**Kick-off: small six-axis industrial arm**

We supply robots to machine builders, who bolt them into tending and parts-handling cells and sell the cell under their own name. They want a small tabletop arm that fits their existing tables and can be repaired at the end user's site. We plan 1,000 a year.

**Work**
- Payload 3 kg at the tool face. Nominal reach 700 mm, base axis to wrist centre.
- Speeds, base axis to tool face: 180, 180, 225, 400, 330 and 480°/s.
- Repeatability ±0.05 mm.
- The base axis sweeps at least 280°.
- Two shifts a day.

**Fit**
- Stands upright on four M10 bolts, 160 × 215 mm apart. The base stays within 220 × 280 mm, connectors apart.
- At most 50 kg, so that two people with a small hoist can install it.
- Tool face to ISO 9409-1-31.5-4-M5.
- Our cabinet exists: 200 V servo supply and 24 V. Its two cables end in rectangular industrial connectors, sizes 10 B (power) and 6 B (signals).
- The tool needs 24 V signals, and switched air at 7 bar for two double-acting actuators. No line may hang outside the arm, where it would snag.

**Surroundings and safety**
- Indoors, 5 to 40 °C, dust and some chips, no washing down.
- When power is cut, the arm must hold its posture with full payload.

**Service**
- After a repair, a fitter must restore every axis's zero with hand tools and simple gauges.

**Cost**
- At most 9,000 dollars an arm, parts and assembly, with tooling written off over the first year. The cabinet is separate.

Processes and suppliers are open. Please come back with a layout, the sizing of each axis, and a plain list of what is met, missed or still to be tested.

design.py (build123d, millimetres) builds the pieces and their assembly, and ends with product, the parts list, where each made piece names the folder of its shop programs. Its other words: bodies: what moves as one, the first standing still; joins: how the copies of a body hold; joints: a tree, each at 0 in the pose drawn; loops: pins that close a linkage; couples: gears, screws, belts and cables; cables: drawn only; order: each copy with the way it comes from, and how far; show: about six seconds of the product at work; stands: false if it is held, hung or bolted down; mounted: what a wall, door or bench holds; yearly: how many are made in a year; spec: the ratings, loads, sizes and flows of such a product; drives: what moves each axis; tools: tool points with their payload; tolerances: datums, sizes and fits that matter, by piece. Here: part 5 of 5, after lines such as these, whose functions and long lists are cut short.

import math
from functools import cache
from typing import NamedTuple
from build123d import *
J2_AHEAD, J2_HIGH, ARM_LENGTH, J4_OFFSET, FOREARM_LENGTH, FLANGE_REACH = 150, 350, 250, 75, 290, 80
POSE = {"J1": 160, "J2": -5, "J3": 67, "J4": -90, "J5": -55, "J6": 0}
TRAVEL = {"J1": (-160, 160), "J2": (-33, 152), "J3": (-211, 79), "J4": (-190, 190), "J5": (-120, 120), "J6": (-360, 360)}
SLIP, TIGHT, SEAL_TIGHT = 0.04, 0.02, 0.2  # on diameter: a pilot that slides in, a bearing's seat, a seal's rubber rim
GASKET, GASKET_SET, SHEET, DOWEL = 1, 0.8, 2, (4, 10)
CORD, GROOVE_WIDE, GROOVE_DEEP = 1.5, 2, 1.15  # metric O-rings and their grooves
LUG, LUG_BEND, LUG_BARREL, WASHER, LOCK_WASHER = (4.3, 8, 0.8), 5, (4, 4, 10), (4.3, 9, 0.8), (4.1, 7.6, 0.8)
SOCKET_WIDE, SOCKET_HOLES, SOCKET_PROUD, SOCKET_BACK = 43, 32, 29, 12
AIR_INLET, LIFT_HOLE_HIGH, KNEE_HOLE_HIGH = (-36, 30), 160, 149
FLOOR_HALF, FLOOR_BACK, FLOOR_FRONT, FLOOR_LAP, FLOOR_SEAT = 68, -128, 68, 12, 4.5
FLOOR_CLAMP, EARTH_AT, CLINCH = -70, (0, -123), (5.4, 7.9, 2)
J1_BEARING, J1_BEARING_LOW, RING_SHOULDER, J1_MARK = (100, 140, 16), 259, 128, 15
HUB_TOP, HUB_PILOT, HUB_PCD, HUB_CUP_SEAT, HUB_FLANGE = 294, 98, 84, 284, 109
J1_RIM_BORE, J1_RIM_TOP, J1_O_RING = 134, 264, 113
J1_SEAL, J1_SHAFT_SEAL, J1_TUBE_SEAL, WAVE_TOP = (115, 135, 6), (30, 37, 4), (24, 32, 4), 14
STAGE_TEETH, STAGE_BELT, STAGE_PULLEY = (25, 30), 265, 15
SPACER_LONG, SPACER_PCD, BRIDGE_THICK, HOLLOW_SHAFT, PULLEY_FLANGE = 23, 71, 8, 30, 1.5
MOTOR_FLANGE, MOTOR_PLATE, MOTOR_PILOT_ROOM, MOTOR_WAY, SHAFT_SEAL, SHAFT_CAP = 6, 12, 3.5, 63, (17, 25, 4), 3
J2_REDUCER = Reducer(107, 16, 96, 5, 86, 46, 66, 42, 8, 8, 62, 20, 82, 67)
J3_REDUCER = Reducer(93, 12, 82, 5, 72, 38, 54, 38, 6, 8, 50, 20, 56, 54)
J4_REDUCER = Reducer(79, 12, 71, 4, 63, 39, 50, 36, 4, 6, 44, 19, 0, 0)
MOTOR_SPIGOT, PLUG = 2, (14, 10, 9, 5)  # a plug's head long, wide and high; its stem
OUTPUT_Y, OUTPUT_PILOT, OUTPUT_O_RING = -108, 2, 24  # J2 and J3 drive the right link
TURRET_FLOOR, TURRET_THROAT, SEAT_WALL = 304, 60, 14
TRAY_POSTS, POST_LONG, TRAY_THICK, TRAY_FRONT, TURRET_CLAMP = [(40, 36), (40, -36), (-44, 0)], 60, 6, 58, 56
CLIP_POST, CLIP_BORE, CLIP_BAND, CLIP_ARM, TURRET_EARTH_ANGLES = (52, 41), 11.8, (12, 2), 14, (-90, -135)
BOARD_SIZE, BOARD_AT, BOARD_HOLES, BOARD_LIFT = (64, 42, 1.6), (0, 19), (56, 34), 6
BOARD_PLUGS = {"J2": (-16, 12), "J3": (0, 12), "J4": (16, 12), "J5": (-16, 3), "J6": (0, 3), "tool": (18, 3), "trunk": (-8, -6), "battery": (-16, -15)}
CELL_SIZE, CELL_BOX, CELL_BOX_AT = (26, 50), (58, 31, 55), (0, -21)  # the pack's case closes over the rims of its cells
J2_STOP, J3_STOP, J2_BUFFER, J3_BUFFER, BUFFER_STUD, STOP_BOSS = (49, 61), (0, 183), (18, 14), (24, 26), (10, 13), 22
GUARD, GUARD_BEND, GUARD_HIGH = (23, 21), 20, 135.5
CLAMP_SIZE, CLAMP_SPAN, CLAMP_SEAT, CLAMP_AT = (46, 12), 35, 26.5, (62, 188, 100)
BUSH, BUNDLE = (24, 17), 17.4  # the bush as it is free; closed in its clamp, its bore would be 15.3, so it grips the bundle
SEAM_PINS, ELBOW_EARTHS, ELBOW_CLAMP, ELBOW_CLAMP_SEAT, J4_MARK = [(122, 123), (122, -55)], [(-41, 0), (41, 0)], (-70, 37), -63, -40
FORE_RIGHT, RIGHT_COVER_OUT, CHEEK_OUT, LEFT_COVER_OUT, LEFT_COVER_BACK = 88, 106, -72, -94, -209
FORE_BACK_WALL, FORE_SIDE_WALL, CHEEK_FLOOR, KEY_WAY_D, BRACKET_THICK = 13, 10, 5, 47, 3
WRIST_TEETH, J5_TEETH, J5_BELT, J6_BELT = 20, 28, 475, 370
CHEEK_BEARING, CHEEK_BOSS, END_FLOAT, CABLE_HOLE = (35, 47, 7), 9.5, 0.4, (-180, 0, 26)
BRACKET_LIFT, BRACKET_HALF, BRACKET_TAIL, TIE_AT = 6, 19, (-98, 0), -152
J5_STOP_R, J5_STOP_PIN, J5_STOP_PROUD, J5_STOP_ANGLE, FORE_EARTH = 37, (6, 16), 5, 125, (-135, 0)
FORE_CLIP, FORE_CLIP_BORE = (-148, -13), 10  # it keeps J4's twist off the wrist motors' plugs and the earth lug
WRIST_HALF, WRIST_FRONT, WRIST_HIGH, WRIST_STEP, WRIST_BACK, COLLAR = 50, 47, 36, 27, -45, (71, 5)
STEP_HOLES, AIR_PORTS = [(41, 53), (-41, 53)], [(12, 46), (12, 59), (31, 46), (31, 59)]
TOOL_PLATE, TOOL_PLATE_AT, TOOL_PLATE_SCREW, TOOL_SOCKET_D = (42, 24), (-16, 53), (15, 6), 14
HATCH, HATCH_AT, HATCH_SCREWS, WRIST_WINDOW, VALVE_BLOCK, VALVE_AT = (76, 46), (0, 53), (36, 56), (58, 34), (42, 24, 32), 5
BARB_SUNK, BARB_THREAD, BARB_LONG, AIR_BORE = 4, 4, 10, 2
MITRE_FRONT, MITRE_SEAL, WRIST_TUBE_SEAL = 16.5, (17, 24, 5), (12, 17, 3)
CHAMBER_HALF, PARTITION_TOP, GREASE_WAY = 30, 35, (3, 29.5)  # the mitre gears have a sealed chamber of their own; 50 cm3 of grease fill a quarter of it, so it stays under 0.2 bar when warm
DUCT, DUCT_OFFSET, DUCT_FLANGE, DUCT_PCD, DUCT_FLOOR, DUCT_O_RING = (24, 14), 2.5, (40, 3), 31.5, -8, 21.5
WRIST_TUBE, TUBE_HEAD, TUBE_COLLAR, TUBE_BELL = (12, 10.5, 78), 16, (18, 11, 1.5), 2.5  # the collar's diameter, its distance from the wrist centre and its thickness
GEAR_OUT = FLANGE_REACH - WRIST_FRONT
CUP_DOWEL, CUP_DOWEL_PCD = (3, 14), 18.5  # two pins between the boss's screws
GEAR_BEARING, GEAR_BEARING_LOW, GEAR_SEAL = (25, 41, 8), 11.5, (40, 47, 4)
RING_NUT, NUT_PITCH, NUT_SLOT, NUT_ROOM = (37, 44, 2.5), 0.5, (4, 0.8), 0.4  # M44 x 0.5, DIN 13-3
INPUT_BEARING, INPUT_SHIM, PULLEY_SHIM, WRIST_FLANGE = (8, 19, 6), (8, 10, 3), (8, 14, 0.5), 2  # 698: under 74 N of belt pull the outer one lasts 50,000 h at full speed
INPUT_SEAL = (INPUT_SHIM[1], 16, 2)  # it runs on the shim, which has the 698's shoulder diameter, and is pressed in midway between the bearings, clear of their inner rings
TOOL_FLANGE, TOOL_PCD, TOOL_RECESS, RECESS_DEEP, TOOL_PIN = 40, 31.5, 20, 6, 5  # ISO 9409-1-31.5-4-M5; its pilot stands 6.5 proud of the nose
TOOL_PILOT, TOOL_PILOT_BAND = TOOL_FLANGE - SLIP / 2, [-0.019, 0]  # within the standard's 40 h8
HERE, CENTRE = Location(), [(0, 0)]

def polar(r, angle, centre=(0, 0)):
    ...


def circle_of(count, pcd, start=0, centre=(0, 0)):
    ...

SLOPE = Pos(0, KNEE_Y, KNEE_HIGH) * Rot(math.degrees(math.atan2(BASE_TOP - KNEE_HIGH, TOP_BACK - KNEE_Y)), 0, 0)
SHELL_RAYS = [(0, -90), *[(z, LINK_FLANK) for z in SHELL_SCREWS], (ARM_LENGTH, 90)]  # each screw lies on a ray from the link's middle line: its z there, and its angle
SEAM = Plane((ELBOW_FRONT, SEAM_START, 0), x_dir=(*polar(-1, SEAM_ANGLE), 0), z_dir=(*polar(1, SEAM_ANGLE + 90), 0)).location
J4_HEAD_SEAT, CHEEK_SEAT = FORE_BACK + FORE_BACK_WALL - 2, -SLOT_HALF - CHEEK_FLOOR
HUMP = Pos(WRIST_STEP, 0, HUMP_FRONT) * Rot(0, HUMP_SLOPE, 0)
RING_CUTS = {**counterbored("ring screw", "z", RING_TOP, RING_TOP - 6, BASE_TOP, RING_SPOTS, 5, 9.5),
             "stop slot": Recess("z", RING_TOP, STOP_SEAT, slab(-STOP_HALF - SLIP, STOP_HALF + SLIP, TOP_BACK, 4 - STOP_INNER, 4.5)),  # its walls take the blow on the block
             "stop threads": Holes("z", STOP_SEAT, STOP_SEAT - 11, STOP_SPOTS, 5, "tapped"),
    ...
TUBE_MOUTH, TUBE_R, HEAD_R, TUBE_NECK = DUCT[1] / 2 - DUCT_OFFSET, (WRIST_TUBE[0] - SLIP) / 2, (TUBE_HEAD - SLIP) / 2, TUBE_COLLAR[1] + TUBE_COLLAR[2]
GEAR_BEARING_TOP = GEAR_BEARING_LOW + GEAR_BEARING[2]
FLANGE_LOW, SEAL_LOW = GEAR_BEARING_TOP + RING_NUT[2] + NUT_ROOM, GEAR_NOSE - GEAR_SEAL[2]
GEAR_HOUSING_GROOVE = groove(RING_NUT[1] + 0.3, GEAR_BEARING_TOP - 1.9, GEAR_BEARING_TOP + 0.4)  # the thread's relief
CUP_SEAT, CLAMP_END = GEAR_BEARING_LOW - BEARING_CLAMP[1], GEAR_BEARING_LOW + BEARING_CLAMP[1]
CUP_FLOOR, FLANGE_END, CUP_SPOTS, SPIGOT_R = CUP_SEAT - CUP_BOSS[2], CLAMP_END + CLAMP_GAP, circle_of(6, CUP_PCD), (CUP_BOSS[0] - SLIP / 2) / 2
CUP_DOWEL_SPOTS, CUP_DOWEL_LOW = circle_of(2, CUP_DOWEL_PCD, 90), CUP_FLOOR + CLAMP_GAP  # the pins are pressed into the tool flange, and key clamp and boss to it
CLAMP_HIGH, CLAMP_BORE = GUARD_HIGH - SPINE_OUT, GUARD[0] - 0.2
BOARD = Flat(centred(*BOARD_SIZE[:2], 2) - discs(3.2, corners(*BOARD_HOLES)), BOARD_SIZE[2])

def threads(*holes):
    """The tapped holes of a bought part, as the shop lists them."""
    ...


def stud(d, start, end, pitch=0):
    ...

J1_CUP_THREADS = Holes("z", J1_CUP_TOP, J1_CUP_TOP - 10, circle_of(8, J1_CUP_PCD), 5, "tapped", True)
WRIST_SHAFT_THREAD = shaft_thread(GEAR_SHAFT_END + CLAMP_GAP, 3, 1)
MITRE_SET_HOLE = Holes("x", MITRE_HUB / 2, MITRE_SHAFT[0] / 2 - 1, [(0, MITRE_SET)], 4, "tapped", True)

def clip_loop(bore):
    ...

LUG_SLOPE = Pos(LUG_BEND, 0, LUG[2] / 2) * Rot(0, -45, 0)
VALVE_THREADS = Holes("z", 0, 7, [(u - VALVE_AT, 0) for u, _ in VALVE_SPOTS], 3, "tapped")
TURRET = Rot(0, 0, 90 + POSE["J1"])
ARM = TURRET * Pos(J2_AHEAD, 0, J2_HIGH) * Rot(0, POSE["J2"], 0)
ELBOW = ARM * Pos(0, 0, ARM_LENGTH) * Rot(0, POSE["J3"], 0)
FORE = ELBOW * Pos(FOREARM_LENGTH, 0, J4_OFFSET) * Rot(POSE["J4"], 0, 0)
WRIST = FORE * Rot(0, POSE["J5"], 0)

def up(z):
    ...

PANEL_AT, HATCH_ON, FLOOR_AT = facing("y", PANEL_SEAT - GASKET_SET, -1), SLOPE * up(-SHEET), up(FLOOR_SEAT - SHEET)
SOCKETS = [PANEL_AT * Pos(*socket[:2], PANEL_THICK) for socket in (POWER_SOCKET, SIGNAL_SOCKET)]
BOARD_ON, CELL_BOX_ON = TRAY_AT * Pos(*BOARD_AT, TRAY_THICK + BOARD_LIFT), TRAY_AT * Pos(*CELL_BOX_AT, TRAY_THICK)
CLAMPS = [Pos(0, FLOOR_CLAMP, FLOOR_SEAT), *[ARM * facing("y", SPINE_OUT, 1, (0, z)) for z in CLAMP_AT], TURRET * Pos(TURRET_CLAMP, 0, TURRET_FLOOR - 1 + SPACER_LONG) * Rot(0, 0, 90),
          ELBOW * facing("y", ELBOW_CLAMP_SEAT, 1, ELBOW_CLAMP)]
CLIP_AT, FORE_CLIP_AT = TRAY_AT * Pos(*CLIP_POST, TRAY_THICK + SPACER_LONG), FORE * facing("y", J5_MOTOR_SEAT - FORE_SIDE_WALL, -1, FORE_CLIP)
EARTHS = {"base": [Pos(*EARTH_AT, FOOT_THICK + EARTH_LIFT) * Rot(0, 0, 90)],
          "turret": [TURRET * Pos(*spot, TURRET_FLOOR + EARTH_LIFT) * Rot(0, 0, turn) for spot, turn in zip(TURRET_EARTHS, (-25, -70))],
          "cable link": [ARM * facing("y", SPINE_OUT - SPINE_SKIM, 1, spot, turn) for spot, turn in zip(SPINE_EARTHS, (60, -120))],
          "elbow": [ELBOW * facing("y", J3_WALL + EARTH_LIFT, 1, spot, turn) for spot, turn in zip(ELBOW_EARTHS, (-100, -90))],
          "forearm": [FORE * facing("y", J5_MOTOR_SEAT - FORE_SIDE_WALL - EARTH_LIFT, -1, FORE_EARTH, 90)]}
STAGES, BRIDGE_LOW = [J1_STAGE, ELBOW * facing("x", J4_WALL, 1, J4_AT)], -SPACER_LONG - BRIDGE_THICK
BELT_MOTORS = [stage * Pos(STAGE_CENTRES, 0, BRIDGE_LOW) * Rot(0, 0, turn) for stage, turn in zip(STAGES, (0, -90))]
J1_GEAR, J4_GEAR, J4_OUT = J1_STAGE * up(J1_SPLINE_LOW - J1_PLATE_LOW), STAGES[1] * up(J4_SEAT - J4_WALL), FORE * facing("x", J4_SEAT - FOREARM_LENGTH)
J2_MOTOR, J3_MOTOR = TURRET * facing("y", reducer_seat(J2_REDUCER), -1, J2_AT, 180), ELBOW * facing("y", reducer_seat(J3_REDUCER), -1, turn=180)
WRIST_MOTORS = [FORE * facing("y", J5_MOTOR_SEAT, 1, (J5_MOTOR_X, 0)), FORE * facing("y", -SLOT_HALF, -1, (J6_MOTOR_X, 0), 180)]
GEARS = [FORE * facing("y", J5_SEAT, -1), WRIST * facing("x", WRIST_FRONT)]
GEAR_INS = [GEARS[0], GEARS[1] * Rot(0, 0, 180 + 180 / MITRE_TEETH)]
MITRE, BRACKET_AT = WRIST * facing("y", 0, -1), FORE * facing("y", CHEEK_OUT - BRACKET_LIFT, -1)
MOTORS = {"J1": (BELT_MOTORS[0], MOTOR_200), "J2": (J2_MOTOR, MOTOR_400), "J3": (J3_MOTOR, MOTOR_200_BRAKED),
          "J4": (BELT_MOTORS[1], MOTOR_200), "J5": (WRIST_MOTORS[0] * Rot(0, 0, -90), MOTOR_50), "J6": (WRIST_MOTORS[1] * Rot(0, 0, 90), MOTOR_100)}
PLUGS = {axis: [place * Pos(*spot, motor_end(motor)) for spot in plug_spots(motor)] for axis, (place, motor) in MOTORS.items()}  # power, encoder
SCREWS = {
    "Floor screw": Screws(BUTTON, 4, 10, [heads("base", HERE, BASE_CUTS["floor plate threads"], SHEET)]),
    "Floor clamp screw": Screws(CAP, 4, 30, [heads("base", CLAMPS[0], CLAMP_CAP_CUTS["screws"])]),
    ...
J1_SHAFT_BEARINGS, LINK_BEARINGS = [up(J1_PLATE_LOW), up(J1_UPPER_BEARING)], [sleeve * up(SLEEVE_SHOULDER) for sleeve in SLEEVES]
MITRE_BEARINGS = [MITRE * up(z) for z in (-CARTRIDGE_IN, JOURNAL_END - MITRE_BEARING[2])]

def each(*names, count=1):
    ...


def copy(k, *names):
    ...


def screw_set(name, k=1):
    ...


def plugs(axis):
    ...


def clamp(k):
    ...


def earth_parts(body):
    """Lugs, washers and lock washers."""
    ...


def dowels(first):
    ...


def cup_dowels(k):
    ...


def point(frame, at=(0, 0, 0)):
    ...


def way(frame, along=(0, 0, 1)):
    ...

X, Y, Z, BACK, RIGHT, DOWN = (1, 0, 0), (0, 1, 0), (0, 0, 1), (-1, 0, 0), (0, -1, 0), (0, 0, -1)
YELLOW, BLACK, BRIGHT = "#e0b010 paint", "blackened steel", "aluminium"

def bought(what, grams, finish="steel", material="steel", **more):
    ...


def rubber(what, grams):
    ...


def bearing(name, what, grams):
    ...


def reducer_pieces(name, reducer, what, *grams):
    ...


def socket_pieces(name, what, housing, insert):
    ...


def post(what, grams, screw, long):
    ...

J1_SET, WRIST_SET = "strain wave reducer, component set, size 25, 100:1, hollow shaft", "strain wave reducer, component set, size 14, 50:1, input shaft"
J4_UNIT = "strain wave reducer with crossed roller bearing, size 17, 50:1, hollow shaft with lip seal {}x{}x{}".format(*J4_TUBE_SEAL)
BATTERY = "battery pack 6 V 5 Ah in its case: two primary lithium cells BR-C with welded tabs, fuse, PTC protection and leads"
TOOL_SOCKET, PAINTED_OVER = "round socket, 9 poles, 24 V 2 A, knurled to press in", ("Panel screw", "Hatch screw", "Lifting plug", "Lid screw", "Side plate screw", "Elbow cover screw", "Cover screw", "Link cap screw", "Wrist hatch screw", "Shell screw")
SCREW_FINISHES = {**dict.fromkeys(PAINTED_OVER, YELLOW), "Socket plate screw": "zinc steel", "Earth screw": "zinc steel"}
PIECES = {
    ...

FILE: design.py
    "Motor plug": bought("keyed motor plug, angled, 6 poles, 250 V 9 A", 5, "black plastic", "PA6"), "Encoder plug": bought("keyed encoder plug, round, angled, 6 poles, 30 V 1 A", 4, "grey plastic", "PA6"),
    "J1 circular spline": bought(J1_SET, 190), "J1 wave generator": bought(J1_SET, 210), "J1 flexspline": bought(J1_SET, 105, threads=threads(J1_CUP_THREADS)),
    **reducer_pieces("J2", J2_REDUCER, "strain wave reducer with crossed roller bearing, size 25, 120:1, Oldham coupling", 360, 740, 165, 50, 300),
    **reducer_pieces("J3", J3_REDUCER, "strain wave reducer with crossed roller bearing, size 20, 100:1, Oldham coupling", 290, 420, 115, 35, 190),
    **reducer_pieces("J4", J4_REDUCER, J4_UNIT, 350, 310, 165, 25, 185), "J4 tube seal": rubber(J4_UNIT, 1.4),
    "Wrist circular spline": bought(WRIST_SET, 48), "Wrist flexspline": bought(WRIST_SET, 14),
    "Wrist wave generator": bought(WRIST_SET, 45, threads=threads(WRIST_SHAFT_THREAD)),
    "Driving mitre gear": bought("stock spiral mitre gear, module 2, 20 teeth, hardened, bore 17, set screw", 85, threads=threads(MITRE_SET_HOLE)),
    "Driven mitre gear": bought("stock spiral mitre gear, module 2, 20 teeth, hardened, bore 8, keyway", 50),
    **bearing("J1 bearing", "crossed roller bearing RB10016, 100x140x16", 830),
    **bearing("Gear bearing", "crossed roller bearing CRBH258, 25x41x8, one-piece rings", 50),
    **bearing("Shaft bearing", "ball bearing 6806-2RS, 30x42x7", 24),
    **bearing("Cheek bearing", "ball bearing 6807-2RS, 35x47x7", 27),
    **{f"{name} bearing {ring}": {"bought": f"BEARING {size}"} for name, size in (("Input", 698), ("Mitre", 6803)) for ring in ("outer", "inner")},
    "Stage belt": rubber(f"toothed belt HTD {STAGE_BELT}-5M-9", 9), "J5 belt": rubber(f"toothed belt HTD {J5_BELT}-5M-9", 16), "J6 belt": rubber(f"toothed belt HTD {J6_BELT}-5M-9", 13),
    **{name: rubber("lip seal {}x{}x{} NBR".format(*size), grams) for name, size, grams in (
        ("J1 seal", J1_SEAL, 30), ("J1 shaft seal", J1_SHAFT_SEAL, 2.5), ("J1 tube seal", J1_TUBE_SEAL, 2.5), ("Shaft seal", SHAFT_SEAL, 2), ("Gear seal", GEAR_SEAL, 3),
        ("Input seal", INPUT_SEAL, 0.5), ("Mitre seal", MITRE_SEAL, 2), ("Wrist tube seal", WRIST_TUBE_SEAL, 0.6))},
    "Sealing cap": bought("sealing cap 47x7 NBR", 12, YELLOW, "rubber NBR"),
    **{name: {"bought": f"ORING {bore}x{CORD}"} for name, bore in (("J1 O-ring", J1_O_RING), ("J2 O-ring", J2_REDUCER.o_ring), ("J3 O-ring", J3_REDUCER.o_ring), ("Output O-ring", OUTPUT_O_RING), ("Duct O-ring", DUCT_O_RING))},
    "Pivot circlip": bought("circlip DIN 471 30x1.5", 3.3, BLACK, "spring steel", flexible=True),
    "Key": bought("parallel key DIN 6885 B 2x2x6", 0.2), "Input shim": bought("spacer ring {}x{}x{}, hardened and ground".format(*INPUT_SHIM), 0.7), "Pulley shim": bought("shim ring DIN 988 8x14x0.5", 0.4),
    "J5 stop pin": {"bought": "ISO2338 {}x{}".format(*J5_STOP_PIN)}, "Cup dowel": {"bought": "ISO2338 {}x{}".format(*CUP_DOWEL)},
    "Earth lug": bought("crimped ring terminal M4, tinned, bent 45 degrees", 1, "nickel", "copper"), "Earth lock washer": bought("spring lock washer DIN 127 B M4", 0.2, "zinc steel", "spring steel"),
    "Dowel": {"bought": f"ISO2338 {DOWEL[0]}x{DOWEL[1]}"}, "Hub pin": {"bought": "ISO2338 6x14"}, "J5 pin": {"bought": f"ISO2338 {TOOL_PIN}x8"}, "Earth washer": {"bought": "ISO7089 M4"}, "Clinch nut": {"bought": "CLINCH M4"},
    **socket_pieces("Power socket", "bulkhead socket Han 10 B with a 42 DD insert, 42 poles, 250 V 10 A, two levers", 110, 75),
    **socket_pieces("Signal socket", "bulkhead socket Han 6 B with a 24 DD insert, 24 poles, 250 V 10 A, two levers", 90, 55),
    "Tool socket shell": bought(TOOL_SOCKET, 14, "nickel", "brass"), "Tool socket insert": bought(TOOL_SOCKET, 2, "black plastic", "PBT-GF30"),
    "Air inlet": bought("bulkhead air fitting M12x1 for 4 mm tube", 32, YELLOW, "brass", threads=stud(12, 0, -12, 1)),
    "Inlet nut": bought("thin nut M12x1, brass", 8, "brass", "brass", threads=[{**stud(12, 0, 6, 1)[0], "male": False}]),
    "Grease nipple": bought("grease nipple M5", 2, BLACK, threads=stud(5, 0, -6)),
    "J2 buffer": bought("stop pin M10, its 18x14 head of steel in a 3 mm sleeve of urethane", 24, "black rubber", threads=stud(BUFFER_STUD[0], 0, -BUFFER_STUD[1])),
    "J3 buffer": bought("stop pin M10, its 24x26 head of steel in a 3 mm sleeve of urethane", 66, "black rubber", threads=stud(BUFFER_STUD[0], 0, -BUFFER_STUD[1])),
    "Tray post": post("hexagon spacer M4x60, male and female", 20, 4, POST_LONG), "Board post": post("hexagon spacer M3x6, male and female", 1.5, 3, BOARD_LIFT),
    "Bracket post": post("hexagon spacer M3x6, male and female", 1.5, 3, BRACKET_LIFT),
    "Spacer": post("hexagon spacer M4x23, male and female", 9, 4, SPACER_LONG), "Cable clip": bought("P-clip for a 12 mm bundle, M4", 2, "black plastic", "PA6"),
    "Forearm clip": bought("P-clip for a 10 mm bundle, M4", 1.5, "black plastic", "PA6"),
    "Cell box": bought(BATTERY, 24, "black plastic", "ABS"), "Cell": bought(BATTERY, 42, "#d8d8d8 plastic"),
    "Air barb": bought("hose barb M5 for 4 mm tube, hexagon socket", 0.6, "brass", "brass", threads=stud(5, 0, -BARB_THREAD)),
    "Cable bush": rubber("slit cable bush 17x24x12 NBR", 3.3),
    "Valve block": bought("two 5/2 solenoid valves on a manifold, 24 V 1 W, 7 bar", 75, "#c8c8c0 plastic", "aluminium", threads=threads(VALVE_THREADS)),
    "Cable guard": bought("close-wound cable guard spring 23x1", 38, material="spring steel", flexible=True),
    **{name: {"bought": f"{standard} M{d}x{long}", "finish": SCREW_FINISHES.get(name, BLACK)} for name, (standard, d, long, _) in SCREWS.items()},
}
PIECES["Ring nut"]["threads"] = stud(RING_NUT[1], RING_NUT[2], 0, NUT_PITCH)
PIECES["Gear housing"]["threads"] = [{**stud(RING_NUT[1], SEAL_LOW, GEAR_HOUSING_GROOVE[2], NUT_PITCH)[0], "male": False}]


def gear_case(k):
    return copy(k, "Gear housing", "Gear bearing outer", "Ring nut", "Gear seal", "Wrist circular spline", "Input flange", "Input seal") + copy(2 * k - 1, "Input bearing outer") + copy(2 * k, "Input bearing outer")


def gear_output(k):
    return copy(k, "Tool flange", "Gear bearing inner", "Bearing clamp", "Wrist flexspline", "Cup washer") + cup_dowels(k)


def gear_input(k):
    return copy(k, "Wrist wave generator", "Input shim", "Key") + copy(2 * k - 1, "Input bearing inner") + copy(2 * k, "Input bearing inner")


def drive_case(axis):
    return each(*[f"{axis} {part}" for part in ("motor plate", "motor stator", "motor brake", "motor encoder", "O-ring", "circular spline", "reducer case")]) + plugs(axis)


BODIES = {
    "base": ["Base-1"],
    "turret": each("Turret", "J1 hub", "J1 seal ring", "J1 dog", "J1 flexspline", "J1 bearing inner", "J1 cable tube", "Hub pin", "Tray", "Board", "Cell box", "Cable clip", "Lid gasket", "Turret lid",
                   "Side gasket", "Side plate", "Pivot sleeve", "Pivot circlip", "Shaft seal") + each("Tray post", count=3) + each("Board post", count=4) + each("Cell", count=2) + drive_case("J2")
              + clamp(5) + dowels(6) + dowels(8) + ["Shaft bearing inner-3", "Cable bush-3", "J2 buffer-2"] + each("Spacer", count=11)[8:],
    "arm": each("Drive link", "J2 flexspline", "J2 reducer output", "J3 flexspline", "J3 reducer output", "J2 buffer", "J3 buffer", "J2 cap", "J3 cap") + each("Output O-ring", "Dowel", count=2),
    "cable link": each("Spine", "Link shell") + each("Cable guard", count=2) + clamp(2) + clamp(3) + clamp(4)
                  + ["Cable bush-2", "Shaft bearing outer-3", "Shaft bearing outer-4", "End washer-2", "End washer-3"],
    "elbow": each("Elbow housing", "Seam gasket", "Elbow cover", "J4 circular spline", "J4 reducer case") + drive_case("J3") + plugs("J4") + each("Spacer", count=8)[4:] + clamp(6) + dowels(10)
             + copy(2, "Pivot sleeve", "Pivot circlip", "Shaft seal", "Bridge", "Belt motor stator", "Belt motor encoder", "Stage belt") + copy(4, "Shaft bearing inner", "Cable bush"),
    "forearm": each("Forearm", "J4 flexspline", "J4 reducer output", "J4 cable tube", "Sealing cap", "Forearm clip", "Cheek", "Cheek bearing outer", "Tube bracket", "Tube bush", "Left cover", "Right cover", "J5 belt", "J6 belt")
               + each("Wrist motor stator", "Wrist motor encoder", "J6 motor stator", "J6 motor encoder") + each("Wrist motor plate", count=2) + each("Bracket post", count=3)
               + plugs("J5") + plugs("J6") + each("Dowel", count=5)[2:] + gear_case(1),
    "wrist": each("Wrist housing", "J5 pin", "J5 stop pin", "Mitre cartridge", "Mitre seal", "Wrist duct", "Wrist cable tube", "Cheek bearing inner", "Wrist hatch", "Valve block")
             + each("Socket plate", "Tool socket shell", "Tool socket insert", "Rating plate") + each("Air barb", count=4) + each("Mitre bearing outer", "Duct O-ring", count=2) + gear_output(1) + gear_case(2),
    "flange": gear_output(2),
    "J1 wave": each("J1 wave generator", "J1 tube seal", "Hollow pulley") + each("Shaft bearing inner", count=2),
    "J1 rotor": each("Belt motor rotor", "Motor pulley", "Shaft cap"),
    "J2 rotor": ["J2 motor rotor-1", "J2 wave generator-1", "Shaft cap-3"],
    "J3 rotor": ["J3 motor rotor-1", "J3 wave generator-1", "Shaft cap-4"],
    "J4 wave": ["J4 wave generator-1", "J4 tube seal-1", "Hollow pulley-2"],
    "J4 rotor": copy(2, "Belt motor rotor", "Motor pulley", "Shaft cap"),
    "J5 wave": gear_input(1) + each("Pulley shim", "J5 pulley", "J5 pulley cap"),
    "J5 rotor": copy(1, "Wrist motor rotor", "Wrist pulley", "Pulley cap"),
    "J6 wave": gear_input(2) + each("Driven mitre gear", "End washer"),
    "J6 mitre": each("Mitre shaft", "Driving mitre gear", "Wrist tube seal", "J6 pulley", "J6 pulley cap") + each("Mitre bearing inner", count=2),
    "J6 rotor": ["J6 motor rotor-1", "Wrist pulley-2", "Pulley cap-2"],
}
for screw_name, screw_kind in SCREWS.items():
    for set_number, (carrier, _) in enumerate(screw_kind.sets, 1):
        BODIES[carrier] += screw_set(screw_name, set_number)
for carrier in EARTHS:
    BODIES[carrier] += sum(earth_parts(carrier), [])

CLAMPED = ["Cable bush-1", "Cable guard-1", "Cable guard-2", "Cable bush-2", "Cable bush-3", "Cable bush-4"]
JOINS = [
    *[[a, b, "press"] for a, b in (
        ("J1 seal-1", "J1 ring-1"), ("Sealing cap-1", "Forearm-1"), ("Shaft seal-1", "J2 motor plate-1"), ("Shaft seal-2", "J3 motor plate-1"), ("Tool socket shell-1", "Socket plate-1"),
        ("Cheek bearing outer-1", "Cheek-1"), ("Hub pin-1", "J1 hub-1"), ("J5 pin-1", "Tool flange-1"), ("Tube bush-1", "Tube bracket-1"), ("J5 stop pin-1", "Wrist housing-1"), ("Shaft bearing outer-3", "Spine-1"),
        ("J1 shaft seal-1", "J1 drive plate-1"), ("J1 tube seal-1", "J1 wave generator-1"), ("J4 tube seal-1", "J4 wave generator-1"),
        ("Mitre seal-1", "Mitre cartridge-1"), ("Wrist tube seal-1", "Driving mitre gear-1"))],
    *[[f"Dowel-{k}", seat, "press"] for k, seat in enumerate(each(*["Drive link"] * 2, *["Forearm"] * 3, *["J1 flexspline"] * 2, *["Turret"] * 2, *["Elbow housing"] * 2), 1)],
    *[[a, b, "press"] for k in (1, 2) for a, b in (
        (f"Shaft bearing outer-{k}", "J1 drive plate-1"), (f"Mitre bearing outer-{k}", "Mitre cartridge-1"), (f"Gear seal-{k}", f"Gear housing-{k}"), (f"Input seal-{k}", f"Input flange-{k}"),
        (f"Input bearing outer-{2 * k - 1}", f"Input flange-{k}"), (f"Input bearing outer-{2 * k}", f"Input flange-{k}"), (f"Gear bearing outer-{k}", f"Gear housing-{k}"))],
    *[[pin, f"Tool flange-{k}", "press"] for k in (1, 2) for pin in cup_dowels(k)],
    *[[held, f"Clamp cap-{k}", "clamp"] for k, held in enumerate(CLAMPED, 1)],
    # The plugs push in and latch; their latches are left undrawn
    *[[plug, f"{name} encoder-{k}", "press"] for axis, (name, k) in zip(MOTORS, (("Belt motor", 1), ("J2 motor", 1), ("J3 motor", 1), ("Belt motor", 2), ("Wrist motor", 1), ("J6 motor", 1))) for plug in plugs(axis)],
    *[[nut, "Floor plate-1", "press"] for nut in each("Clinch nut", count=2)],
    *[[a, b, "glue"] for a, b in (("J1 cable tube-1", "J1 hub-1"), ("J4 cable tube-1", "Forearm-1"), ("Wrist cable tube-1", "Wrist duct-1"), ("Rating plate-1", "Wrist housing-1"))],
]

def hinge(name, on, moves, frame, along=Z, **unfolded):
    """unfolded: where the other axes stand while this one runs from end to end."""
    limits = {"range": [end - POSE[name] for end in TRAVEL[name]]} if name in TRAVEL else {}
    limits |= {"after": {axis: angle - POSE[axis] for axis, angle in unfolded.items()}} if unfolded else {}
    return {"name": name, "type": "hinge", "on": on, "moves": moves, "at": point(frame), "axis": way(frame, along), **limits}


JOINTS = [
    hinge("J1", "base", "turret", up(J1_BEARING_LOW + J1_BEARING[2] / 2)), hinge("J2", "turret", "arm", ARM, Y, J3=-60, J1=0), hinge("J3", "arm", "elbow", ELBOW, Y, J1=0, J2=55, J4=0, J5=0),
    hinge("J4", "elbow", "forearm", J4_GEAR, J3=0), hinge("J5", "forearm", "wrist", WRIST, Y), hinge("J6", "wrist", "flange", GEARS[1]),
    hinge("cable link", "turret", "cable link", LINK_BEARINGS[0]),
    *[hinge(body, on, body, frame, along) for body, on, frame, along in (
        ("J1 wave", "base", J1_GEAR, Z), ("J1 rotor", "base", BELT_MOTORS[0], Z), ("J2 rotor", "turret", J2_MOTOR, DOWN), ("J3 rotor", "elbow", J3_MOTOR, DOWN),
        ("J4 wave", "elbow", J4_GEAR, Z), ("J4 rotor", "elbow", BELT_MOTORS[1], Z), ("J5 wave", "forearm", GEARS[0], DOWN), ("J5 rotor", "forearm", WRIST_MOTORS[0], Z),
        ("J6 wave", "wrist", GEARS[1], Z), ("J6 mitre", "wrist", MITRE_BEARINGS[0], Z), ("J6 rotor", "forearm", WRIST_MOTORS[1], Z))],
]
COUPLES = [
    *[{"follows": follows, "drive": follows[:2], "ratio": ratio, "between": copy(k, f"{name} wave generator", f"{name} flexspline"), "unit": True} for follows, ratio, name, k in (
        ("J1 wave", -100, "J1", 1), ("J2 rotor", -120, "J2", 1), ("J3 rotor", 100, "J3", 1), ("J4 wave", -50, "J4", 1), ("J5 wave", -50, "Wrist", 1), ("J6 wave", -50, "Wrist", 2))],
    {"follows": "J1 rotor", "drive": "J1 wave", "between": ["Motor pulley-1", "Hollow pulley-1"], "belt": "Stage belt-1"},
    {"follows": "J4 rotor", "drive": "J4 wave", "between": ["Motor pulley-2", "Hollow pulley-2"], "belt": "Stage belt-2"},
    {"follows": "J5 rotor", "drive": "J5 wave", "between": ["Wrist pulley-1", "J5 pulley-1"], "belt": "J5 belt-1"},
    {"follows": "J6 mitre", "drive": "J6 wave", "ratio": -1, "between": ["Driving mitre gear-1", "Driven mitre gear-1"]},
    # The J6 belt crosses J5, so its motor also turns once with each turn of J5; a couple has one drive only
    {"follows": "J6 rotor", "drive": "J6 mitre", "between": ["Wrist pulley-2", "J6 pulley-1"], "belt": "J6 belt-1"},
]

# The motor's torque times the ratio at 75% efficiency, or the reducer's rating where that is less. J6's motor is twice J5's, since seals, belt and mitre gears take a quarter of its torque
DRIVES = [
    {"joint": "J1", "by": copy(1, "Belt motor stator", "Belt motor rotor"), "rated": 57, "peak": 157, "speed": 180},
    {"joint": "J2", "by": copy(1, "J2 motor stator", "J2 motor rotor"), "rated": 87, "peak": 217, "speed": 180, "brake": True},
    {"joint": "J3", "by": copy(1, "J3 motor stator", "J3 motor rotor"), "rated": 48, "peak": 107, "speed": 225, "brake": True},
    {"joint": "J4", "by": copy(2, "Belt motor stator", "Belt motor rotor"), "rated": 21, "peak": 44, "speed": 400},
    {"joint": "J5", "by": copy(1, "Wrist motor stator", "Wrist motor rotor"), "rated": 7, "peak": 23, "speed": 330},
    {"joint": "J6", "by": copy(1, "J6 motor stator", "J6 motor rotor"), "rated": 5.8, "peak": 17, "speed": 480, "with": "J5"},
]


# ---- Order of assembly
def put(copies, frame, along, travel):
    return {"put": [copies] if isinstance(copies, str) else copies, "from": way(frame, along), "travel": travel}


def lead_in(copies, frame, *moves):
    """Round a corner: the moves from its place outward."""
    return {"put": copies, "path": [[round(a - b, 3) for a, b in zip(point(frame, step), point(frame))] for step in moves]}


def group(name, first, *steps):
    return {"group": name, "steps": [{"put": [first]}, *steps]}


def screw_in(name, k=1, more=15):
    return put(screw_set(name, k), SCREWS[name].sets[k - 1][1][0], Z, SCREWS[name].long + more)


def rings(name, k=1):
    return copy(k, f"{name} outer", f"{name} inner")


def motor_on(axis, name, k, screw, n):
    frame, motor = MOTORS[axis]
    parts = ("stator", "rotor", "encoder") + ("brake",) * bool(motor.brake)
    return [put(copy(k, *[f"{name} {part}" for part in parts]), frame, DOWN, 40), screw_in(screw, n, 120), put(plugs(axis), frame, DOWN, 20)]


def reducer_parts(axis):
    return each(*[f"{axis} {part}" for part in ("circular spline", "reducer case", "wave generator", "flexspline", "reducer output")])


def belt_motor(axis, k):
    frame = BELT_MOTORS[k - 1]
    return group(f"{axis} motor", f"Bridge-{k}", *motor_on(axis, "Belt motor", k, "Belt motor screw", k), put(f"Motor pulley-{k}", frame, Z, 30), put(f"Shaft cap-{k}", frame, Z, 20), screw_in("Shaft screw", k))


def belt_stage(axis, k, *moves):
    stage = STAGES[k - 1]
    return [lead_in(each("Spacer", count=4 * k)[-4:], stage, *moves), lead_in([f"Stage belt-{k}"], stage, *moves),
            belt_motor(axis, k), lead_in([f"@{axis} motor"], stage, *moves), screw_in("Bridge screw", k)]


def inline_drive(axis, k):
    frame = MOTORS[axis][0]
    return [group(f"{axis} drive", f"{axis} motor plate-1", put(f"Shaft seal-{k}", frame, DOWN, 20), *motor_on(axis, f"{axis} motor", 1, "Motor screw", k), put(f"{axis} O-ring-1", frame, Z, 30),
                  put(reducer_parts(axis), frame, Z, 40), put(f"Shaft cap-{k + 2}", frame, Z, 50), screw_in("Shaft screw", k + 2, 50)),
            put(f"@{axis} drive", frame, Z, 200), screw_in(f"{axis} reducer screw", 1, 40)]


def wrist_gear(axis, k, *wheel):
    frame = GEARS[k - 1]
    return [group(f"{axis} input", f"Input flange-{k}", put(rings("Input bearing", 2 * k - 1), frame, DOWN, 15), put(f"Input seal-{k}", frame, Z, 15), put(f"Input shim-{k}", frame, Z, 15),
                  put(rings("Input bearing", 2 * k), frame, Z, 15)),
            group(f"{axis} flange", f"Tool flange-{k}", put(cup_dowels(k), frame, DOWN, 15), *[put("J5 pin-1", frame, Z, 15)] * (axis == "J5")),
            group(f"{axis} gear", f"Gear housing-{k}", put(rings("Gear bearing", k), frame, Z, 25), put(f"Ring nut-{k}", frame, Z, 20), put(f"Gear seal-{k}", frame, Z, 15), put(f"@{axis} flange", frame, Z, 25),
                  *[put(f"{name}-{k}", frame, DOWN, 30) for name in ("Bearing clamp", "Wrist flexspline", "Cup washer")], screw_in("Wrist cup screw", k),
                  put(f"Wrist circular spline-{k}", frame, DOWN, 30), put(f"Wrist wave generator-{k}", frame, DOWN, 30), put(f"@{axis} input", frame, DOWN, 30), screw_in("Wrist spline screw", k), *wheel)]


def keyed(k, wheel):
    return [put(f"Key-{k}", GEAR_INS[k - 1], X, 35), put(wheel, GEARS[k - 1], DOWN, 20)]


def wrist_motor(axis, name, k):
    frame = WRIST_MOTORS[k - 1]
    return [group(f"{axis} motor", f"Wrist motor plate-{k}", *motor_on(axis, name, 1, "Wrist motor screw", k), put(f"Wrist pulley-{k}", frame, Z, 25)),
            put(f"@{axis} motor", frame, Z, 110), screw_in("Motor plate screw", k, 25)]


def wrist_belt(axis, k, cap_screw):
    frame = WRIST_MOTORS[k - 1]
    return [put(f"{axis} belt-1", frame, Z, 25), put([f"Pulley cap-{k}", f"{axis} pulley cap-1"], frame, Z, 15), screw_in("Pulley screw", k), screw_in(cap_screw)]


def socket_parts(name):
    return each(f"{name} housing", f"{name} insert") + each(f"{name} lever", count=2)


def clamped(k, travel=40):
    frame = CLAMPS[k - 1]
    return [put(f"Cable clamp-{k}", frame, Z, travel), put(CLAMPED[k - 1], frame, Z, travel), put(f"Clamp cap-{k}", frame, Z, travel),
            screw_in("Clamp screw", k - 1, travel) if k > 1 else screw_in("Floor clamp screw", 1, travel)]


def earthed(body, *moves):
    return [lead_in(parts, EARTHS[body][0], *moves) for parts in (*earth_parts(body), screw_set("Earth screw", list(EARTHS).index(body) + 1))]


# The harness is made and tested beforehand, with its contacts crimped on and its base end bare of plugs. It is laid in from the tool toward the base, so that end stays free to the last:
#   1. the tool's cable and the hose go through bush, tube and duct once these are in, and are joined to socket and valves; only then the wrist's hatch closes
#   2. the forearm's leads are plugged in, and clipped through the J6 motor's window before that motor goes in; all go back through the J4 tube, and the forearm's covers close
#   3. the elbow's leads join them, the clamp in the open elbow closes, and the free end goes through the sleeve of the elbow's cover as that goes on
#   4. it is threaded through the spine's bearings, both guards and the side plate's sleeve, and laid in the open turret; then these pieces go on, and the link's clamps close
#   5. it goes down the J1 tube; the turret's clamp closes from above, and the tray goes in over it
#   6. the floor clamp closes, the contacts latch into the sockets, and panel, hatch, lid and shell close last
# Each clamp closes with the lines untwisted and its axis in the middle of its range. The steps leave the harness out
VALVE_WAY = (-VALVE_BLOCK[2] - 1, 0, -4.5), (-VALVE_BLOCK[2] - 1, 0, -150)
ORDER = [
    {"put": ["Base-1"]},
    group("J1 gear", "J1 drive plate-1", put(rings("Shaft bearing", 1), HERE, DOWN, 20), put("J1 shaft seal-1", HERE, Z, 30), put(rings("Shaft bearing", 2), HERE, Z, 25),
          group("J1 cup", "J1 flexspline-1", put(dowels(6), HERE, Z, 10)),
          group("J1 set", "J1 wave generator-1", put("J1 tube seal-1", HERE, Z, 10), put("J1 circular spline-1", HERE, Z, 20), put("@J1 cup", HERE, Z, 20)),
          put("@J1 set", HERE, Z, 60), screw_in("J1 spline screw", 1, 30), put("Hollow pulley-1", HERE, DOWN, 30), screw_in("Pulley set screw", 1, 60),
          put("J1 O-ring-1", HERE, DOWN, 40)),
    put("@J1 gear", HERE, Z, 60), screw_in("Drive plate screw", 1, 40), *belt_stage("J1", 1, (0, 0, -250)),
    group("J1 hub", "J1 hub-1", put(rings("J1 bearing"), HERE, Z, 45), put("J1 seal ring-1", HERE, Z, 25), put("Hub pin-1", HERE, Z, 20)),
    put("@J1 hub", HERE, Z, 40), screw_in("J1 cup screw"), put("J1 cable tube-1", HERE, Z, 110),
    group("J1 ring", "J1 ring-1", put("J1 seal-1", HERE, Z, 15), *[put(f"Grease nipple-{k}", RING_CUTS[f"nipple thread {k}"].places()[0], Z, 15) for k in (1, 2)]),
    put("@J1 ring", HERE, Z, 50), screw_in("Ring screw", 1, 30), put("Stop block-1", HERE, Z, 45), screw_in("Stop screw"),
    group("turret", "Turret-1", put("J2 buffer-2", HERE, DOWN, 45), screw_in("Stop dog", 2), put(dowels(8), TURRET, Y, 15)), put("@turret", HERE, Z, 50), screw_in("Turret screw", 1, 140),
    put("J1 dog-1", TURRET, X, 140), screw_in("J1 dog screw", 1, 5), put(each("Tray post", count=3) + ["Spacer-10", "Spacer-11"], HERE, Z, 150),
    *inline_drive("J2", 1),
    group("drive link", "Drive link-1", put(dowels(1), ARM, Y, 30), put(each("Output O-ring", count=2) + each("J2 buffer", "J3 buffer"), ARM, Y, 30)), put("@drive link", ARM, RIGHT, 50), screw_in("J2 output screw", 1, 30),

    *wrist_gear("J5", 1, put("Pulley shim-1", GEARS[0], DOWN, 15), *keyed(1, "J5 pulley-1")),
    *wrist_gear("J6", 2, *keyed(2, "Driven mitre gear-1"), put("End washer-1", GEARS[1], DOWN, 10), screw_in("Input screw", 2)),
    group("mitre cartridge", "Mitre cartridge-1", put("Mitre seal-1", MITRE, DOWN, 15), put(rings("Mitre bearing", 1), MITRE, DOWN, 15), put(rings("Mitre bearing", 2), MITRE, Z, 15), put("Mitre shaft-1", MITRE, Z, 45),
          put("Driving mitre gear-1", MITRE, DOWN, 30), screw_in("Mitre set screw", 1, 30), put("Wrist tube seal-1", MITRE, DOWN, 15), put("J6 pulley-1", MITRE, Z, 20), screw_in("J6 pulley set screw", 1, 30)),
    group("valves", "Wrist hatch-1", put("Valve block-1", WRIST, X, 20), screw_in("Wrist hatch screw", 2)),
    group("tool socket", "Socket plate-1", put(each("Tool socket shell", "Tool socket insert"), WRIST, X, 25)),
    group("wrist", "Wrist housing-1", put("Rating plate-1", WRIST * HUMP, Z, 15), put(each("Air barb", count=4), WRIST, X, 40), put("J5 stop pin-1", WRIST, RIGHT, 20)),
    group("duct", "Wrist duct-1", put("Duct O-ring-1", WRIST, Z, 75), put("Duct O-ring-2", WRIST, Z, 10)),
    group("forearm", "Forearm-1", put("Dowel-3", FORE, BACK, 20)),
    group("cheek", "Cheek-1", put(rings("Cheek bearing"), FORE, Y, 20)),
    group("tube bracket", "Tube bracket-1", put("Tube bush-1", FORE, Y, 15)),
    group("elbow cover", "Elbow cover-1", put("Pivot sleeve-2", ELBOW, Y, 20), screw_in("Sleeve screw", 2)),
    group("elbow", "Elbow housing-1", screw_in("Stop dog"), put(reducer_parts("J4") + ["J4 tube seal-1"], ELBOW, X, 80), screw_in("J4 reducer screw", 1, 40),
          put("Hollow pulley-2", ELBOW, BACK, 150), screw_in("Pulley set screw", 2, 90), *belt_stage("J4", 2, (0, 0, -50), (150, 0, -50)), *inline_drive("J3", 2),
          put("@forearm", ELBOW, X, 30), screw_in("J4 output screw", 1, 260), put("J4 cable tube-1", ELBOW, X, 360), put("Sealing cap-1", ELBOW, X, 170), put(dowels(4), FORE, RIGHT, 20),
          put("@J5 gear", FORE, RIGHT, 170), screw_in("Gear screw", 1, 110), *wrist_motor("J5", "Wrist motor", 1), *wrist_belt("J5", 1, "Input screw"),
          put("@wrist", FORE, RIGHT, 120), screw_in("J5 output screw", 1, 90), put("@duct", WRIST, DOWN, 80), screw_in("Duct screw"), put("Wrist cable tube-1", FORE, RIGHT, 80),
          put("@J6 gear", WRIST, X, 55), screw_in("Gear screw", 2), put("@mitre cartridge", FORE, RIGHT, 70), screw_in("Cartridge screw", 1, 25), screw_in("Wrist grease plug", 1), screw_in("Wrist grease plug", 2),
          *earthed("forearm", (0, 0, 130)), lead_in(["Forearm clip-1"], FORE_CLIP_AT, (0, 0, 15), (0, 18, 0), (0, 0, 115)), screw_in("Clip screw", 2, 120),
          *wrist_motor("J6", "J6 motor", 2), put("@cheek", FORE, RIGHT, 40), screw_in("Cheek screw", 1, 25), *wrist_belt("J6", 2, "J6 pulley cap screw"),
          put(each("Bracket post", count=3), FORE, RIGHT, 20), put("@tube bracket", FORE, RIGHT, 20), screw_in("Bracket screw"),
          put("@tool socket", WRIST, X, 40), screw_in("Socket plate screw", 1, 25), lead_in(["@valves"], WRIST, *VALVE_WAY), screw_in("Wrist hatch screw", 1, 5),
          put("Left cover-1", FORE, RIGHT, 30), screw_in("Cover screw", 1, 25), put("Right cover-1", FORE, Y, 30), screw_in("Cover screw", 2, 25),
          *earthed("elbow", (0, 0, 150)), *clamped(6, 170),
          put(dowels(10), ELBOW * SEAM, Z, 20), put("Seam gasket-1", ELBOW * SEAM, Z, 150), put("@elbow cover", ELBOW * SEAM, Z, 150), screw_in("Elbow cover screw", 1, 120)),
    put("@elbow", ARM, Y, 250), screw_in("J3 output screw", 1, 30), screw_in("Grease plug", 1, 30), screw_in("Grease plug", 2, 30), put(each("J2 cap", "J3 cap"), ARM, RIGHT, 15), screw_in("Link cap screw"),
    group("spine", "Spine-1", put(rings("Shaft bearing", 3), ARM, Y, 15), put(rings("Shaft bearing", 4), ARM, Y, 15), put(["End washer-2", "End washer-3"], ARM, Y, 15), screw_in("Retainer screw")),
    put("Side gasket-1", TURRET, Y, 20), group("side plate", "Side plate-1", put("Pivot sleeve-1", TURRET, Y, 20), screw_in("Sleeve screw", 1)), put("@side plate", TURRET, Y, 20), screw_in("Side plate screw"),
    put("@spine", ARM, Y, 25), put(each("Pivot circlip", count=2), ARM, Y, 15), *clamped(3), *clamped(2), *clamped(4), *earthed("cable link", (0, 0, 40)),
    *earthed("turret", (0, 0, 140)), *clamped(5, 115),
    group("tray", "Tray-1", put(each("Board post", count=4), HERE, Z, 15), put("Board-1", HERE, Z, 15), screw_in("Board screw"), put("Spacer-9", HERE, Z, 15)),
    put("@tray", HERE, Z, 80), screw_in("Tray screw", 1, 70), put("Cable clip-1", HERE, Z, 45), screw_in("Clip screw", 1, 40),

    group("floor plate", "Floor plate-1", put(each("Clinch nut", count=2), HERE, DOWN, 10), *clamped(1)),
    put("@floor plate", HERE, DOWN, 50), screw_in("Floor screw"), *earthed("base", (0, 0, 30), (-50, 0, 30)),
    group("panel", "Panel-1", put(socket_parts("Power socket"), PANEL_AT, Z, 25), put(socket_parts("Signal socket"), PANEL_AT, Z, 25), screw_in("Socket screw", 1, 50)),
    put("Panel gasket-1", PANEL_AT, Z, 15), put("@panel", PANEL_AT, Z, 25), screw_in("Panel screw", 1, 50),
    group("hatch", "Base hatch-1", put("Air inlet-1", SLOPE, Z, 20), put("Inlet nut-1", SLOPE, DOWN, 20)),
    put("Hatch gasket-1", SLOPE, Z, 15), put("@hatch", SLOPE, Z, 20), screw_in("Hatch screw", 1), screw_in("Hatch screw", 2), screw_in("Lifting plug", 1), screw_in("Lifting plug", 2),
    put(["Cell box-1", "Cell-1", "Cell-2"], HERE, Z, 70), screw_in("Cell box screw", 1, 70), put("Lid gasket-1", HERE, Z, 15), put("Turret lid-1", HERE, Z, 15), screw_in("Lid screw"),
    put("Link shell-1", ARM, Y, 55), *[screw_in("Shell screw", k + 1) for k in range(len(SHELL_RAYS))],
]


# ---- The harness. Each bundle has its stations, and each cable its lane in the bundle.
# Its lines are torsion-rated and lie loose side by side, under no common jacket; where they pass a tube, sleeve or guard they are greased and run in a slippery fabric sleeve
# Split clamps grip it on both sides of J1, J2 and J3, and a clip beyond J4, so far apart, with slack loops in base and elbow, that it twists by 360 degrees a metre at most; a clip holds the board's leads.
# The tie on the tube bracket, and the slack behind the hatches, are left undrawn
def stations(body, frame, across, *points):
    return [(body, frame * Plane(at, x_dir=across, z_dir=along).location) for at, along in points]


def lane(bundle, offset=(0, 0)):
    return [[body, point(place, (*offset, 0)), way(place)] for body, place in bundle]


def free(body, frame, *points):
    return [[body, point(frame, at), way(frame, along)] for at, along in points]


def through_clip(body, frame, bore):
    return stations(body, frame, Y, *[((side * (CLIP_BAND[0] / 2 + 1), *clip_loop(bore)), X) for side in (-1, 1)])


def into_plug(body, axis, k):
    return free(body, PLUGS[axis][k], ((PLUG[0] / 2, 0, -PLUG[2] / 2), BACK))


def from_socket(k, u, v):
    return free("base", SOCKETS[k], ((u, v, -SOCKET_BACK), DOWN))


def on_board(name, along=Z, aside=0):
    return free("turret", BOARD_ON * Pos(aside, 0), ((*BOARD_PLUGS[name], BOARD.thick + 7), along))


def cable(d, colour, *parts):
    return {"d": d, "finish": f"{colour} plastic", "through": [stop for part in parts for stop in part]}


CLAMP_Z = FLOOR_SEAT + CLAMP_HIGH
THROUGH_J1 = (stations("base", HERE, X, ((0, FLOOR_CLAMP - 7, CLAMP_Z), Y), ((0, 8, CLAMP_Z), Y), ((0, 58, CLAMP_Z + 50), Z), ((0, 29, 135), (0, -1, 1)), ((0, 0, 196), Z))
              + stations("turret", TURRET, Y, ((0, 0, HUB_TOP + 4), Z)))
UNDER_TRAY = stations("turret", TURRET, Y, *[((TURRET_CLAMP + side * 7, 0, TURRET_FLOOR - 1 + SPACER_LONG + CLAMP_HIGH), X) for side in (-1, 1)])
THROUGH_CLIP = through_clip("turret", CLIP_AT, CLIP_BORE)
INTO_LINK = (stations("turret", TURRET, Z, ((J2_AHEAD - 26, 87, J2_HIGH), X), ((J2_AHEAD, 109, J2_HIGH), Y))
             + stations("cable link", ARM, BACK, *[((0, GUARD_HIGH, z), Z) for z in (GUARD_BEND, CLAMP_AT[0], CLAMP_AT[2] + 7)]))
OUT_OF_LINK = (stations("cable link", ARM, BACK, *[((0, GUARD_HIGH, z), Z) for z in (CLAMP_AT[1] - 9, ARM_LENGTH - GUARD_BEND)])
               + stations("elbow", ELBOW, Z, ((0, 109, 0), RIGHT), ((0, 99, 0), RIGHT), ((-34, 71, -4), (-1, 0, -0.2)), ((-84, 26, -22), (-0.1, -1, -0.3)), ((-80, -8, -36), (0.15, -1, -0.2)))
               + stations("elbow", ELBOW, Y, *[((ELBOW_CLAMP[0], ELBOW_CLAMP_SEAT + CLAMP_HIGH, ELBOW_CLAMP[1] + rise), Z) for rise in (-36, 7)]))
INTO_J4 = (stations("elbow", ELBOW, RIGHT, ((-46, -50, 68), (1, -0.3, 0)), ((-7, -58, 66), X), ((15, -58, 88), Z), ((-7, -58, 110), BACK), ((-63, -49, 104), (-1, 0.2, -0.25)))
           + stations("elbow", ELBOW, BACK, ((-87, -23, 90), (0, 1, -0.4))) + stations("elbow", ELBOW, Y, ((-63, 0, 77), (1, 0, -0.15))))
THROUGH_J4 = stations("elbow", ELBOW, Y, ((-26, 0, J4_OFFSET), X)) + stations("forearm", FORE, Y, ((J4_HEAD_SEAT + 2, 0, 0), X))
TO_FORE_CLIP = (stations("forearm", FORE, Y, ((-179, 6, -15), (0.4, 0.7, -1))) + stations("forearm", FORE, (-1, 0, 2), ((-177, 34, -28), Y))
                + through_clip("forearm", FORE_CLIP_AT, FORE_CLIP_BORE))
ON_BRACKET = CHEEK_OUT - BRACKET_LIFT - BRACKET_THICK - 2.2
THROUGH_J5 = (stations("forearm", FORE, Z, ((CABLE_HOLE[0], -28, 0), RIGHT), ((CABLE_HOLE[0], -64, 0), RIGHT), ((TIE_AT - 8, ON_BRACKET, 0), X), ((TIE_AT, ON_BRACKET, 0), X),
                       ((-108, -86, -21), X), ((-52, -87, 21), X), ((-13, -87.5, 6), (1, 0, -0.5)), ((0, 4 - WRIST_TUBE[2], 0), Y))
              + stations("wrist", WRIST, X, ((0, -TUBE_MOUTH - TUBE_BELL, 0), Y), ((0, DUCT_OFFSET + 4, 14), Z), ((0, DUCT_OFFSET, PARTITION_TOP - 1), Z)))
THICK = {"trunk": 8, "J2": 6, "J3": 6, "J4": 5, "earth": 2.5}  # all others are 4


def along_the_wall(angles, bundle=BUNDLE):
    return {name: polar((bundle - THICK.get(name, 4)) / 2, angle) for name, angle in angles.items()}


J1_LANES = {**along_the_wall({"trunk": 0, "J2": 84, "J4": 139, "J5": 180, "J6": 215, "earth": 241, "J3": 276}), "air": (-1.5, 0)}
LINK_LANES = {**along_the_wall({"J3": 28, "J4": -28, "J3 encoder": 76, "J5": 112, "J6": 147, "J5 encoder": 183, "J6 encoder": 219, "tool": 255, "J4 encoder": 290}), "air": (-2.5, 0), "earth": (0.9, 0)}
CLIP_LANES = dict(zip(("J3", "J2", "J4", "tool", "J6", "J5"), circle_of(6, 8)))
J4_LANES = dict(zip(("air", "J5", "J6", "J5 encoder", "J6 encoder", "tool"), circle_of(6, 9, 210)))
FORE_LANES = along_the_wall({"J5": 237, "J6": 319, "J5 encoder": 41, "J6 encoder": 123, "earth": 180}, FORE_CLIP_BORE + 0.2)
J5_LANES = {"tool": (2.05, 0), "air": (-2.05, 0)}


def from_base(name):
    return lane(THROUGH_J1 + UNDER_TRAY, J1_LANES[name])


def from_board(name):
    u, v = CLIP_LANES[name]
    return on_board(name) + lane(THROUGH_CLIP, (u, v)) + free("turret", TURRET, ((77 + v, 52 + u, 380 + v), (0.6, 1, -1.2)))


def up_the_arm(name):
    return (lane(INTO_LINK + OUT_OF_LINK, LINK_LANES[name]) + (lane(INTO_J4 + THROUGH_J4, J4_LANES[name]) if name in J4_LANES else [])
            + (lane(TO_FORE_CLIP, FORE_LANES[name]) if name in FORE_LANES else []) + (lane(THROUGH_J5, J5_LANES[name]) if name in J5_LANES else []))


def terminal(body, leaving=False):
    """The barrel of the lug under that link's first earth screw or, for the wire that leaves, its second."""
    return free(body, EARTHS[body][leaving] * LUG_SLOPE, ((LUG_BARREL[2], 0, 0), X if leaving else BACK))


def out_of_clamp(k):
    """The elbow's own leads turn over behind its clamp."""
    return free("elbow", ELBOW, ((-66 + 5 * k, -22, 62), Y))


def to_j3(k, side):
    return out_of_clamp(k + 1) + free("elbow", ELBOW, ((-46, 22, 24 + side * 8), (0.2, 0.7, -1)), ((-32, 56.5, side * 19), X)) + into_plug("elbow", "J3", k)


def to_j4(k):
    return out_of_clamp(-1 - k) + free("elbow", ELBOW, ((-88, 54 - 32 * k, 36), Y)) + into_plug("elbow", "J4", k)


def to_j5(k):
    """From the clip in a slack bow over the J5 motor."""
    return free("forearm", FORE, ((-118, 61 - 5 * k, -4), Z), ((-138, 60 - 5 * k, 27 + 5 * k), BACK), ((-168 - 18 * k, 33, 26 + 5 * k), RIGHT)) + into_plug("forearm", "J5", k)


def to_j6(k):
    """From the clip in a loop, long enough to plug the motor in outside its window."""
    return free("forearm", FORE, ((-119, 50 - 5 * k, 0), Z), ((-135, 43 + 5 * k, 18 + 2 * k), (-1, 0.6 * k - 0.4, 0)), ((-151, 38 + 14 * k, -5 + 2 * k), DOWN),
                ((-139 - 8 * k, 31 + 7 * k, -21), (1 - 0.8 * k, -0.6, 0))) + into_plug("forearm", "J6", k)


VALVE_FACE = WRIST_BACK + VALVE_BLOCK[2]
TOOL_SOCKET_BACK = (WRIST_STEP + SHEET - 12, *TOOL_PLATE_AT)


def move(seconds, **angles):
    return {"move": {axis: angle - POSE[axis] for axis, angle in angles.items()}, "seconds": seconds}


SHOW = [move(0.5, J3=20), move(1.3, J1=30, J2=25, J3=10, J4=0, J5=55), move(0.6, J2=65, J3=-5, J5=30), move(0.5, J2=25, J3=10, J5=55), move(0.8, J1=-60, J6=180),
        move(0.6, J2=65, J3=-5, J5=30), move(1.6, **{**POSE, "J3": 20}), move(0.5, J3=POSE["J3"])]

# Supply rails, all but the 6 V from the cabinet, which is left out with its breaker and fuses. Its stop button, fence and enabling switch cut the 200 V and the brakes' 24 V in two channels.
#   200 V servo amplifiers, power socket: J2 2.8 A (8.4 A peak); J1, J3 and J4 1.6 A (4.8 A) each; J6 0.9 A (2.7 A); J5 0.6 A (1.8 A); one orange cable a motor, with its earth core
#   24 V 0.6 A, brake relay, power socket: the J2 and J3 brakes, 0.3 A each, on a pair in their motors' cables
#   5 V 1 A, encoder inputs, signal socket: J1 on a green cable of its own; J2 to J6 by the grey trunk, the board and a green cable each
#   24 V 0.7 A, tool inputs and outputs, signal socket: by the trunk and the board to the tool socket and the two valves
#   6 V, the fused lithium pack on the tray: keeps the encoders' turn counts through the board's diode; J1's pair comes down the trunk and is spliced in behind the socket
#   Earth: from the power socket to the base, and from link to link through turret, cable link, elbow and forearm, one wire a screw; the wrist carries 24 V only
#   Air, 7 bar: from the inlet to the valves and the four ports; the valves blow off through the wrist's hatch
EARTH = "#9acd32"
CABLES = [
    cable(5, "orange", from_socket(0, 0, 18), into_plug("base", "J1", 0)),
    cable(4, "green", from_socket(1, 0, 14), into_plug("base", "J1", 1)),
    cable(3, EARTH, from_socket(0, 10, -26), terminal("base")),

    cable(THICK["earth"], EARTH, from_socket(0, -10, -26), from_base("earth"), free("turret", TURRET, ((80, -20, 334), RIGHT), ((42, -58, 324), BACK)), terminal("turret")),
    cable(THICK["earth"], EARTH, terminal("turret", True), free("turret", TURRET, ((-4, -66, 328), X), ((50, -62, 330), X), ((90, -20, 336), Y), ((92, 40, 342), Y)), lane(INTO_LINK, LINK_LANES["earth"]), terminal("cable link")),
    cable(THICK["earth"], EARTH, terminal("cable link", True), lane(OUT_OF_LINK, LINK_LANES["earth"]), out_of_clamp(0), free("elbow", ELBOW, ((-48, -12, 36), DOWN)), terminal("elbow")),
    cable(THICK["earth"], EARTH, terminal("elbow", True), free("elbow", ELBOW, ((20, -32, 35), BACK), ((-26, -20, 36), BACK), ((-54, -20, 4), (-0.2, 0, -1)), ((-61, -32, -11), (-0.5, -1, 0))),
          lane(OUT_OF_LINK[-2:], (0.2, -2.9)), lane(INTO_J4 + THROUGH_J4), lane(TO_FORE_CLIP, FORE_LANES["earth"]), free("forearm", FORE, ((-126, 40, 2), Z)), terminal("forearm")),
    cable(THICK["trunk"], "grey", from_socket(1, 0, -4), from_base("trunk"), free("turret", TURRET, ((90, 4, 376), Z), ((56, 9, 408), BACK), ((17, 13, 408), BACK)), on_board("trunk", DOWN)),
    cable(THICK["J2"], "orange", from_socket(0, 8, 4), from_base("J2"), free("turret", TURRET, ((112, 80.5, J2_HIGH - 19), X)), into_plug("turret", "J2", 0)),
    cable(4, "green", from_board("J2"), into_plug("turret", "J2", 1)),
    cable(THICK["J3"], "orange", from_socket(0, -8, 4), from_base("J3"), up_the_arm("J3"), to_j3(0, -1)),
    cable(4, "green", from_board("J3"), up_the_arm("J3 encoder"), to_j3(1, 1)),
    cable(THICK["J4"], "orange", from_socket(0, 8, -6), from_base("J4"), up_the_arm("J4"), to_j4(0)),
    cable(4, "green", from_board("J4"), up_the_arm("J4 encoder"), to_j4(1)),
    cable(4, "orange", from_socket(0, -8, -6), from_base("J5"), up_the_arm("J5"), to_j5(0)),
    cable(4, "green", from_board("J5"), up_the_arm("J5 encoder"), to_j5(1)),
    cable(4, "orange", from_socket(0, 0, -16), from_base("J6"), up_the_arm("J6"), to_j6(0)),
    cable(4, "green", from_board("J6"), up_the_arm("J6 encoder"), to_j6(1)),
    cable(4, "black", from_board("tool"), up_the_arm("tool"), free("wrist", WRIST, ((3, -10, 47), (0.4, -1, 0.7)), (TOOL_SOCKET_BACK, X))),
    *[cable(1.5, colour, free("wrist", WRIST, ((TOOL_SOCKET_BACK[0], *polar(4, 90 - 30 * k, TOOL_PLATE_AT)), BACK), ((VALVE_FACE, 4 * k - 8, 60), BACK)))
      for k, colour in ((-1, "red"), (0, "black"), (1, "red"))],  # one to each valve's coil, and their common return
    *[cable(1.5, colour, free("turret", CELL_BOX_ON, ((side, CELL_BOX[1] / 2, CELL_BOX[2] / 2), Y)), on_board("battery", DOWN, side)) for side, colour in ((-1, "red"), (1, "black"))],
    cable(4, "#4aa0e0", free("base", SLOPE, ((*AIR_INLET, -12), DOWN)), free("base", HERE, ((-46, -96, 130), DOWN), ((-14, -108, 60), DOWN)), from_base("air"), up_the_arm("air"),
          free("wrist", WRIST, ((VALVE_FACE, 0, 46), BACK))),
    *[cable(4, "#4aa0e0", free("wrist", WRIST, ((VALVE_FACE, y * 0.7, z), X), ((WRIST_STEP - BARB_SUNK - BARB_LONG, y, z), X))) for y, z in AIR_PORTS],
]

TOLERANCES = {name: {"features": [{"at": point(HERE, (*spot, z)), "size": "H7", "position": SLIP / 2} for spot in CUP_DOWEL_SPOTS]}
              for name, z in (("Bearing clamp", GEAR_BEARING_LOW), ("Tool flange", GEAR_BEARING_TOP))}
TOLERANCES["Bearing clamp"]["features"] += [{"at": [SPIGOT_R, 0, CUP_SEAT - 1], "position": SLIP / 2}]  # both of its spigots are turned in one chucking
TOLERANCES["Tool flange"]["features"] += [{"at": [TOOL_PILOT / 2, 0, GEAR_OUT - 2], "size": TOOL_PILOT_BAND}]

product = {
    "name": "Six-axis tabletop robot arm, 3 kg payload",
    "yearly": 1000,
    "pieces": PIECES,
    "bodies": BODIES,
    "joins": JOINS,
    "tolerances": TOLERANCES,
    "joints": JOINTS,
    "loops": [{"between": ["cable link", "elbow"], "at": point(LINK_BEARINGS[1]), "axis": way(ARM, Y)}],
    "couples": COUPLES,
    "drives": DRIVES,
    "tools": [{"on": "Tool flange-2", "at": point(WRIST, (FLANGE_REACH, 0, 0)), "payload_kg": 3}],
    "cables": CABLES,
    "order": ORDER,
    "show": SHOW,
    "stands": False,
    "mounted": ["Base-1"],  # by four M10 bolts
    "spec": {"grams": 43000, "volts": 200, "mates": [["Tool flange-2", f"PCD {TOOL_PCD}"]],
             "flows": [{"of": "air", "bar": 7, "in": point(SLOPE, (*AIR_INLET, 18)), "out": point(WRIST, (WRIST_STEP - 1, *AIR_PORTS[0])), "bore": AIR_BORE}]},
}
